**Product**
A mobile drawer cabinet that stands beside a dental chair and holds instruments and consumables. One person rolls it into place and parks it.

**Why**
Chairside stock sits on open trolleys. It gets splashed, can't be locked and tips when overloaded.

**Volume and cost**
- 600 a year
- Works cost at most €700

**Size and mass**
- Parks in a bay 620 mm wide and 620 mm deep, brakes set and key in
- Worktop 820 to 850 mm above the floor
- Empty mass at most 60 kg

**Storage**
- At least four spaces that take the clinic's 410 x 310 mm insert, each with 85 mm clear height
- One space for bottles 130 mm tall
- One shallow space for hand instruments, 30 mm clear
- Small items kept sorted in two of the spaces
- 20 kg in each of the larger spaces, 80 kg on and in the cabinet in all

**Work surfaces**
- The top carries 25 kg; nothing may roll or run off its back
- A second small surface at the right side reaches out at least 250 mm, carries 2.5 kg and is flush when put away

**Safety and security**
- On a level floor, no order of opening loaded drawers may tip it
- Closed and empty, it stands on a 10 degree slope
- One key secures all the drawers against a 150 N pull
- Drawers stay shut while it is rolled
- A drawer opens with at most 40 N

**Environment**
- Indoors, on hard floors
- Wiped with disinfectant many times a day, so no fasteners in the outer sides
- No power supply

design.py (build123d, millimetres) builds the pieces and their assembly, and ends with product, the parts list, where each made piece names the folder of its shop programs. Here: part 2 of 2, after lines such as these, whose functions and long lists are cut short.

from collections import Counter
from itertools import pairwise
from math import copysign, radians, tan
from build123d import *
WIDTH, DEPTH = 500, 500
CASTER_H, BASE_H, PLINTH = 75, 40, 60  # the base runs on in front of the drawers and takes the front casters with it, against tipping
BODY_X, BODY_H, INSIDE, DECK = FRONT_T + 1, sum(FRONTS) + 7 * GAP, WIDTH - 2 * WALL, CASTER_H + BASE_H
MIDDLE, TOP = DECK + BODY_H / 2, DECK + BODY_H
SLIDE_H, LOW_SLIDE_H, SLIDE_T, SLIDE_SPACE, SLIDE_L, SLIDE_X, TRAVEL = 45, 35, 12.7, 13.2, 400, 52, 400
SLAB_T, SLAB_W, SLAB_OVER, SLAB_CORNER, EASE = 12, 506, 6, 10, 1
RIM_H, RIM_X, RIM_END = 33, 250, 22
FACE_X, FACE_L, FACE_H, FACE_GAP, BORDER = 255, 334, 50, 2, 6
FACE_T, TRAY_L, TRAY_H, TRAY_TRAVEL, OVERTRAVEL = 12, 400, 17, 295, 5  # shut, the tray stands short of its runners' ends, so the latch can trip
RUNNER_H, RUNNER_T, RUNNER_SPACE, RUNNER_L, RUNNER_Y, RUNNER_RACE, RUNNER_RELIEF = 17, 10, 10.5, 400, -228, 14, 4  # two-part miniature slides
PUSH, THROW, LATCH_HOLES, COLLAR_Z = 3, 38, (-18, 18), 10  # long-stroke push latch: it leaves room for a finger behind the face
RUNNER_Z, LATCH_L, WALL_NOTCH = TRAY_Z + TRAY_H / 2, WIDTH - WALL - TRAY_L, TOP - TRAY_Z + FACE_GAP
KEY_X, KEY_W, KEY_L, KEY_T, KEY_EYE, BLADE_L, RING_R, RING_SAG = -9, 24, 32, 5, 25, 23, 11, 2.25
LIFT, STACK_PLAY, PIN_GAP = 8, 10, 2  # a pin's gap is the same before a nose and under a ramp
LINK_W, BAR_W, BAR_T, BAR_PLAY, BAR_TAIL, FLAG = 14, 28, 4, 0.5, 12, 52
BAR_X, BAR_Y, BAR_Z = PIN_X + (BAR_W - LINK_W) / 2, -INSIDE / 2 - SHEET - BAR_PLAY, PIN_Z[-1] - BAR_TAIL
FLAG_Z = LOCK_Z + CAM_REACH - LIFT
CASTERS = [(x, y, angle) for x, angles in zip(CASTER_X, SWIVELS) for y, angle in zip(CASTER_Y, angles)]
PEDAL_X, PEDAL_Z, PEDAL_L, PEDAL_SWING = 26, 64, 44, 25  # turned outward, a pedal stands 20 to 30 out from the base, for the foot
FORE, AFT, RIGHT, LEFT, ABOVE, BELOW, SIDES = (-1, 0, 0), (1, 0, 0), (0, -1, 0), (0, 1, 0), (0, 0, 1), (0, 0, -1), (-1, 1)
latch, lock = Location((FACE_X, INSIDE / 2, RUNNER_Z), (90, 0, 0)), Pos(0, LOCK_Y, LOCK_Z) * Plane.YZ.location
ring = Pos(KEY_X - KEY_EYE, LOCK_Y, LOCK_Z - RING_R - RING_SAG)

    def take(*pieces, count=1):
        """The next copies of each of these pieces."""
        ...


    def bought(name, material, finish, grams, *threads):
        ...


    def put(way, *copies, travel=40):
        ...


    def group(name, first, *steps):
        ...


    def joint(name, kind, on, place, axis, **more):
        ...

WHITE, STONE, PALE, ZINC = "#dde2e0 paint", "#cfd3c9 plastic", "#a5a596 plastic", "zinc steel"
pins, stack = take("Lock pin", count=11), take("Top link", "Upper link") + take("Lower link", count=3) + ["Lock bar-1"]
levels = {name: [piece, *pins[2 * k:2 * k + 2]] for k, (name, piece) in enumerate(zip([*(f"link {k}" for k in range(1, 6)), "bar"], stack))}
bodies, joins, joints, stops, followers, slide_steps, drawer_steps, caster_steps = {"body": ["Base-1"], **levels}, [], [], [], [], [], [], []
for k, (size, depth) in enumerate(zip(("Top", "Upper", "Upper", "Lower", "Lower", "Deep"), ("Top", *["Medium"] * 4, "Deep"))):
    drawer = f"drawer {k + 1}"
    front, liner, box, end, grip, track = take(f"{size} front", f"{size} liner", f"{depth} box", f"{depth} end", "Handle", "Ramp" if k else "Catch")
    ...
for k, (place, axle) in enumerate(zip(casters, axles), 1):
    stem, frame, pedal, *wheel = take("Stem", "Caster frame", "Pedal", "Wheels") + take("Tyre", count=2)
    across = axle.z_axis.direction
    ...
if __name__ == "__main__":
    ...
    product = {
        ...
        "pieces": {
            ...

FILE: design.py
            # handle, cam and tray screws and the caster stems go in with thread locker, which is not among the joins
            **{f"{use} screw": {"bought": f"ISO7380 {size}", "finish": ZINC} for use, size in (("Handle", "M4x25"), ("Top", "M4x8"), ("Cam", "M4x8"), ("Tray", "M3x5"))},
            **{f"{use} washer": bought("large washer ISO 7093 M4", "steel", ZINC, 0.8) for use in ("Handle", "Cam")},
            "Top washer": {"bought": "DIN137 M4"},
        },
        "bodies": bodies | {
            "tray": ["Tray-1", "Tray face-1", *take("Runner inner", count=2), *take("Tray screw", count=4)],
            "plunger": ["Plunger-1"],
            "lock": ["Plug-1", "Cam-1", "Cam washer-1", "Cam screw-1"],
            "key": ["Key blade-1", "Key head-1", "Key ring-1"],
            "spare key": ["Key blade-2", "Key head-2"],
        },
        "joins": joins + [
            *([f"Weld nut-{k + 1}", f"Caster plate-{k + 1}", "weld"] for k in range(4)),  # projection welds
            *([f"Caster plate-{k + 1}", f"Caster rail-{k // 2 + 1}", "weld"] for k in range(4)),  # TIG fillets
            *([f"Caster rail-{k}", "Base-1", "weld"] for k in (1, 2)),  # TIG round both ends and along the flanges' last 60, spot welds between
            ["Back-1", "Base-1", "weld"], ["Top frame-1", "Back-1", "weld"],  # spot welds
            ["Tray rail-1", "Top frame-1", "weld"], ["Tray rail-2", "Top frame-1", "weld"], ["Tray face-1", "Tray-1", "weld"],  # spot welds
            *([f"{hand} wall-1", piece, "weld"] for hand in ("Left", "Right") for piece in (f"{hand} side-1", "Base-1", "Back-1", "Top frame-1")),  # TIG stitches, on edges ground free of zinc
            ["Left side-1", "Base-1", "weld"], ["Right side-1", "Base-1", "weld"],  # TIG stitches, dressed
            ["Lock guide-1", "Right wall-1", "weld"],  # a TIG tack at each tab
            ["Surround-1", "Right side-1", "weld"],  # TIG tacks
            *([strip, "Slab-1", "glue"] for strip in ("Back rim-1", "Side rim-1", "Side rim-2")),
            *([f"Insert-{k + 1}", "Slab-1", "glue"] for k in range(4)),
            *([pin, piece, "stake"] for piece, *own in levels.values() for pin in own),
            *([f"Runner rivet-{k + 1}", f"Tray rail-{k // 2 + 1}", "stake"] for k in range(4)),
            *([f"Latch rivet-{k}", "Left wall-1", "stake"] for k in (1, 2)),
            ["Key ring-1", "Key head-1", "linked"],
        ],
        "joints": [
            joint("bar", "slide", "body", Pos(BAR_X, BAR_Y, MIDDLE), ABOVE, range=[0, TOP - FLAG_Z - BAR_T]),
            *joints,
            joint("tray", "slide", "body", Pos(FACE_X, RUNNER_Y, RUNNER_Z), RIGHT, range=[-PUSH, TRAY_TRAVEL]),
            joint("plunger", "slide", "body", latch, RIGHT, range=[-PUSH, THROW], holds_by=["Plunger-1", "Latch-1"]),  # latched only when shut; its magnet holds the tray
            joint("lock", "hinge", "drawer 1", lock, AFT, range=[0, 90], holds_by=["Plug-1", "Cylinder-1"]),  # the wafers hold it at either end, once the key is out
            joint("key", "slide", "lock", lock, FORE, range=[0, BLADE_L], comes_out=True),
            joint("spare key", "hinge", "key", ring, AFT, slack=True),  # ring and spare key dangle every way
        ],
        "stops": stops + [{"joint": "bar", "at": 0, "between": [pins[-1], "Right wall-1"]},
                          {"joint": "tray", "at": -PUSH, "between": ["Tray-1", "Latch-1"]},
                          {"joint": "tray", "at": TRAY_TRAVEL, "between": ["Runner inner-1", "Runner outer-1"]}],
        "followers": followers + [{"joint": "bar", "between": ["Lock bar-1", "Cam-1"], "toward": -1},
                                  {"joint": "plunger", "between": ["Plunger-1", "Tray-1"], "toward": 1}],
        "rolls": {"along": FORE, "wheels": [[f"wheel {k}", f"Tyre-{2 * k}"] for k in range(1, 5)]},
        "order": [
            *(group(f"plate {k}", [f"Caster plate-{k}"], put(ABOVE, f"Weld nut-{k}")) for k in range(1, 5)),
            *(group(f"rail {k}", [f"Caster rail-{k}"], put(ABOVE, f"@plate {2 * k - 1}"), put(ABOVE, f"@plate {2 * k}")) for k in (1, 2)),
            group("guide", ["Right wall-1"], put(RIGHT, "Lock guide-1")),
            group("right", ["Right side-1"], put(RIGHT, "Surround-1"), put(LEFT, "@guide")),
            group("left", ["Left side-1"], put(RIGHT, "Left wall-1")),
            group("frame", ["Top frame-1"], put(BELOW, "Tray rail-1", "Tray rail-2")),
            {"put": ["Base-1"]}, put(BELOW, "@rail 1", travel=2 * BASE_H), put(BELOW, "@rail 2", travel=2 * BASE_H), put(ABOVE, "Back-1"),
            put(RIGHT, "@right"), put(LEFT, "@left"), put(ABOVE, "@frame"),
            *caster_steps,
            *slide_steps,
            *(group(name, [piece], put(LEFT, *own)) for name, (piece, *own) in levels.items()),
            group("stack", ["@bar"], *(put(FORE, f"@link {k}") for k in range(5, 0, -1))), put(ABOVE, "@stack", travel=BODY_H),
            *(put(RIGHT, f"Runner outer-{k}", f"Runner inner-{k}", travel=WIDTH) for k in (1, 2)), put(RIGHT, "Latch-1", "Plunger-1"),
            *(put(way, *take(f"{use} rivet", count=2)) for way, use in ((AFT, "Runner"), (FORE, "Runner"), (RIGHT, "Latch"))),
            group("tray", ["Tray-1"], put(RIGHT, "Tray face-1")), put(RIGHT, "@tray", travel=WIDTH),
            *({"put": [f"Tray screw-{k}", f"Tray screw-{k + 1}"], "path": [(x, 0, 0), (0, 0, 60)]} for k, x in ((1, 40), (3, -40))),
            group("worktop", ["Slab-1"], put(BELOW, *take("Insert", count=4)), put(ABOVE, "Back rim-1"), put(ABOVE, "Side rim-1", "Side rim-2")),
            put(ABOVE, "@worktop"), put(BELOW, *take("Top washer", count=4)), put(BELOW, *take("Top screw", count=4)),
            *drawer_steps,
            group("keys", ["Key blade-1", "Key head-1"], put(BELOW, "Key blade-2", "Key head-2"), {"put": ["Key ring-1"], "in_place": "opened"}), put(FORE, "@keys"),
        ],
        "show": [
            {"move": {"roll": -100, **{f"swivel {k}": copysign(180, angle) - angle for k, (_, _, angle) in enumerate(CASTERS, 1)}}, "seconds": 0.9},
            {"move": {**{f"brake {k}": PEDAL_SWING for k in range(1, 5)}, "tray": -PUSH}, "seconds": 0.3},
            {"move": {"tray": TRAY_TRAVEL}, "seconds": 0.9},
            *({"move": {f"drawer {k}": to}, "seconds": 0.6} for k in (3, 6, 1) for to in (TRAVEL, 0)),
            {"move": {"tray": -PUSH}, "seconds": 0.6},
            {"move": {"tray": 0, "lock": 90, "spare key": -90}, "seconds": 0.6},
        ],
        "carries": [{"on": [copy], "newtons": load} for copy, load in (("Slab-1", 300), ("Deep box-1", 250), ("Medium box-3", 250), ("Tray-1", 30))],  # 1000 N in all at most; locked while it is moved
        "spec": {
            "size": [None, SLAB_W, TOP + SLAB_T + RIM_H],
            "grams": 56000,
            "work": [{"drive": "lock", "by": "finger", "out": "bar", "travel": LIFT, "newtons": 5},
                     {"drive": "drawer 3", "by": "hand", "out": "drawer 3", "travel": TRAVEL, "newtons": 35}],
            "loads": [{"on": "Handle-3", "newtons": 200, "way": FORE}, {"on": "Lock pin-5", "newtons": 200, "way": FORE}],  # a pull on a locked drawer
        },
    }
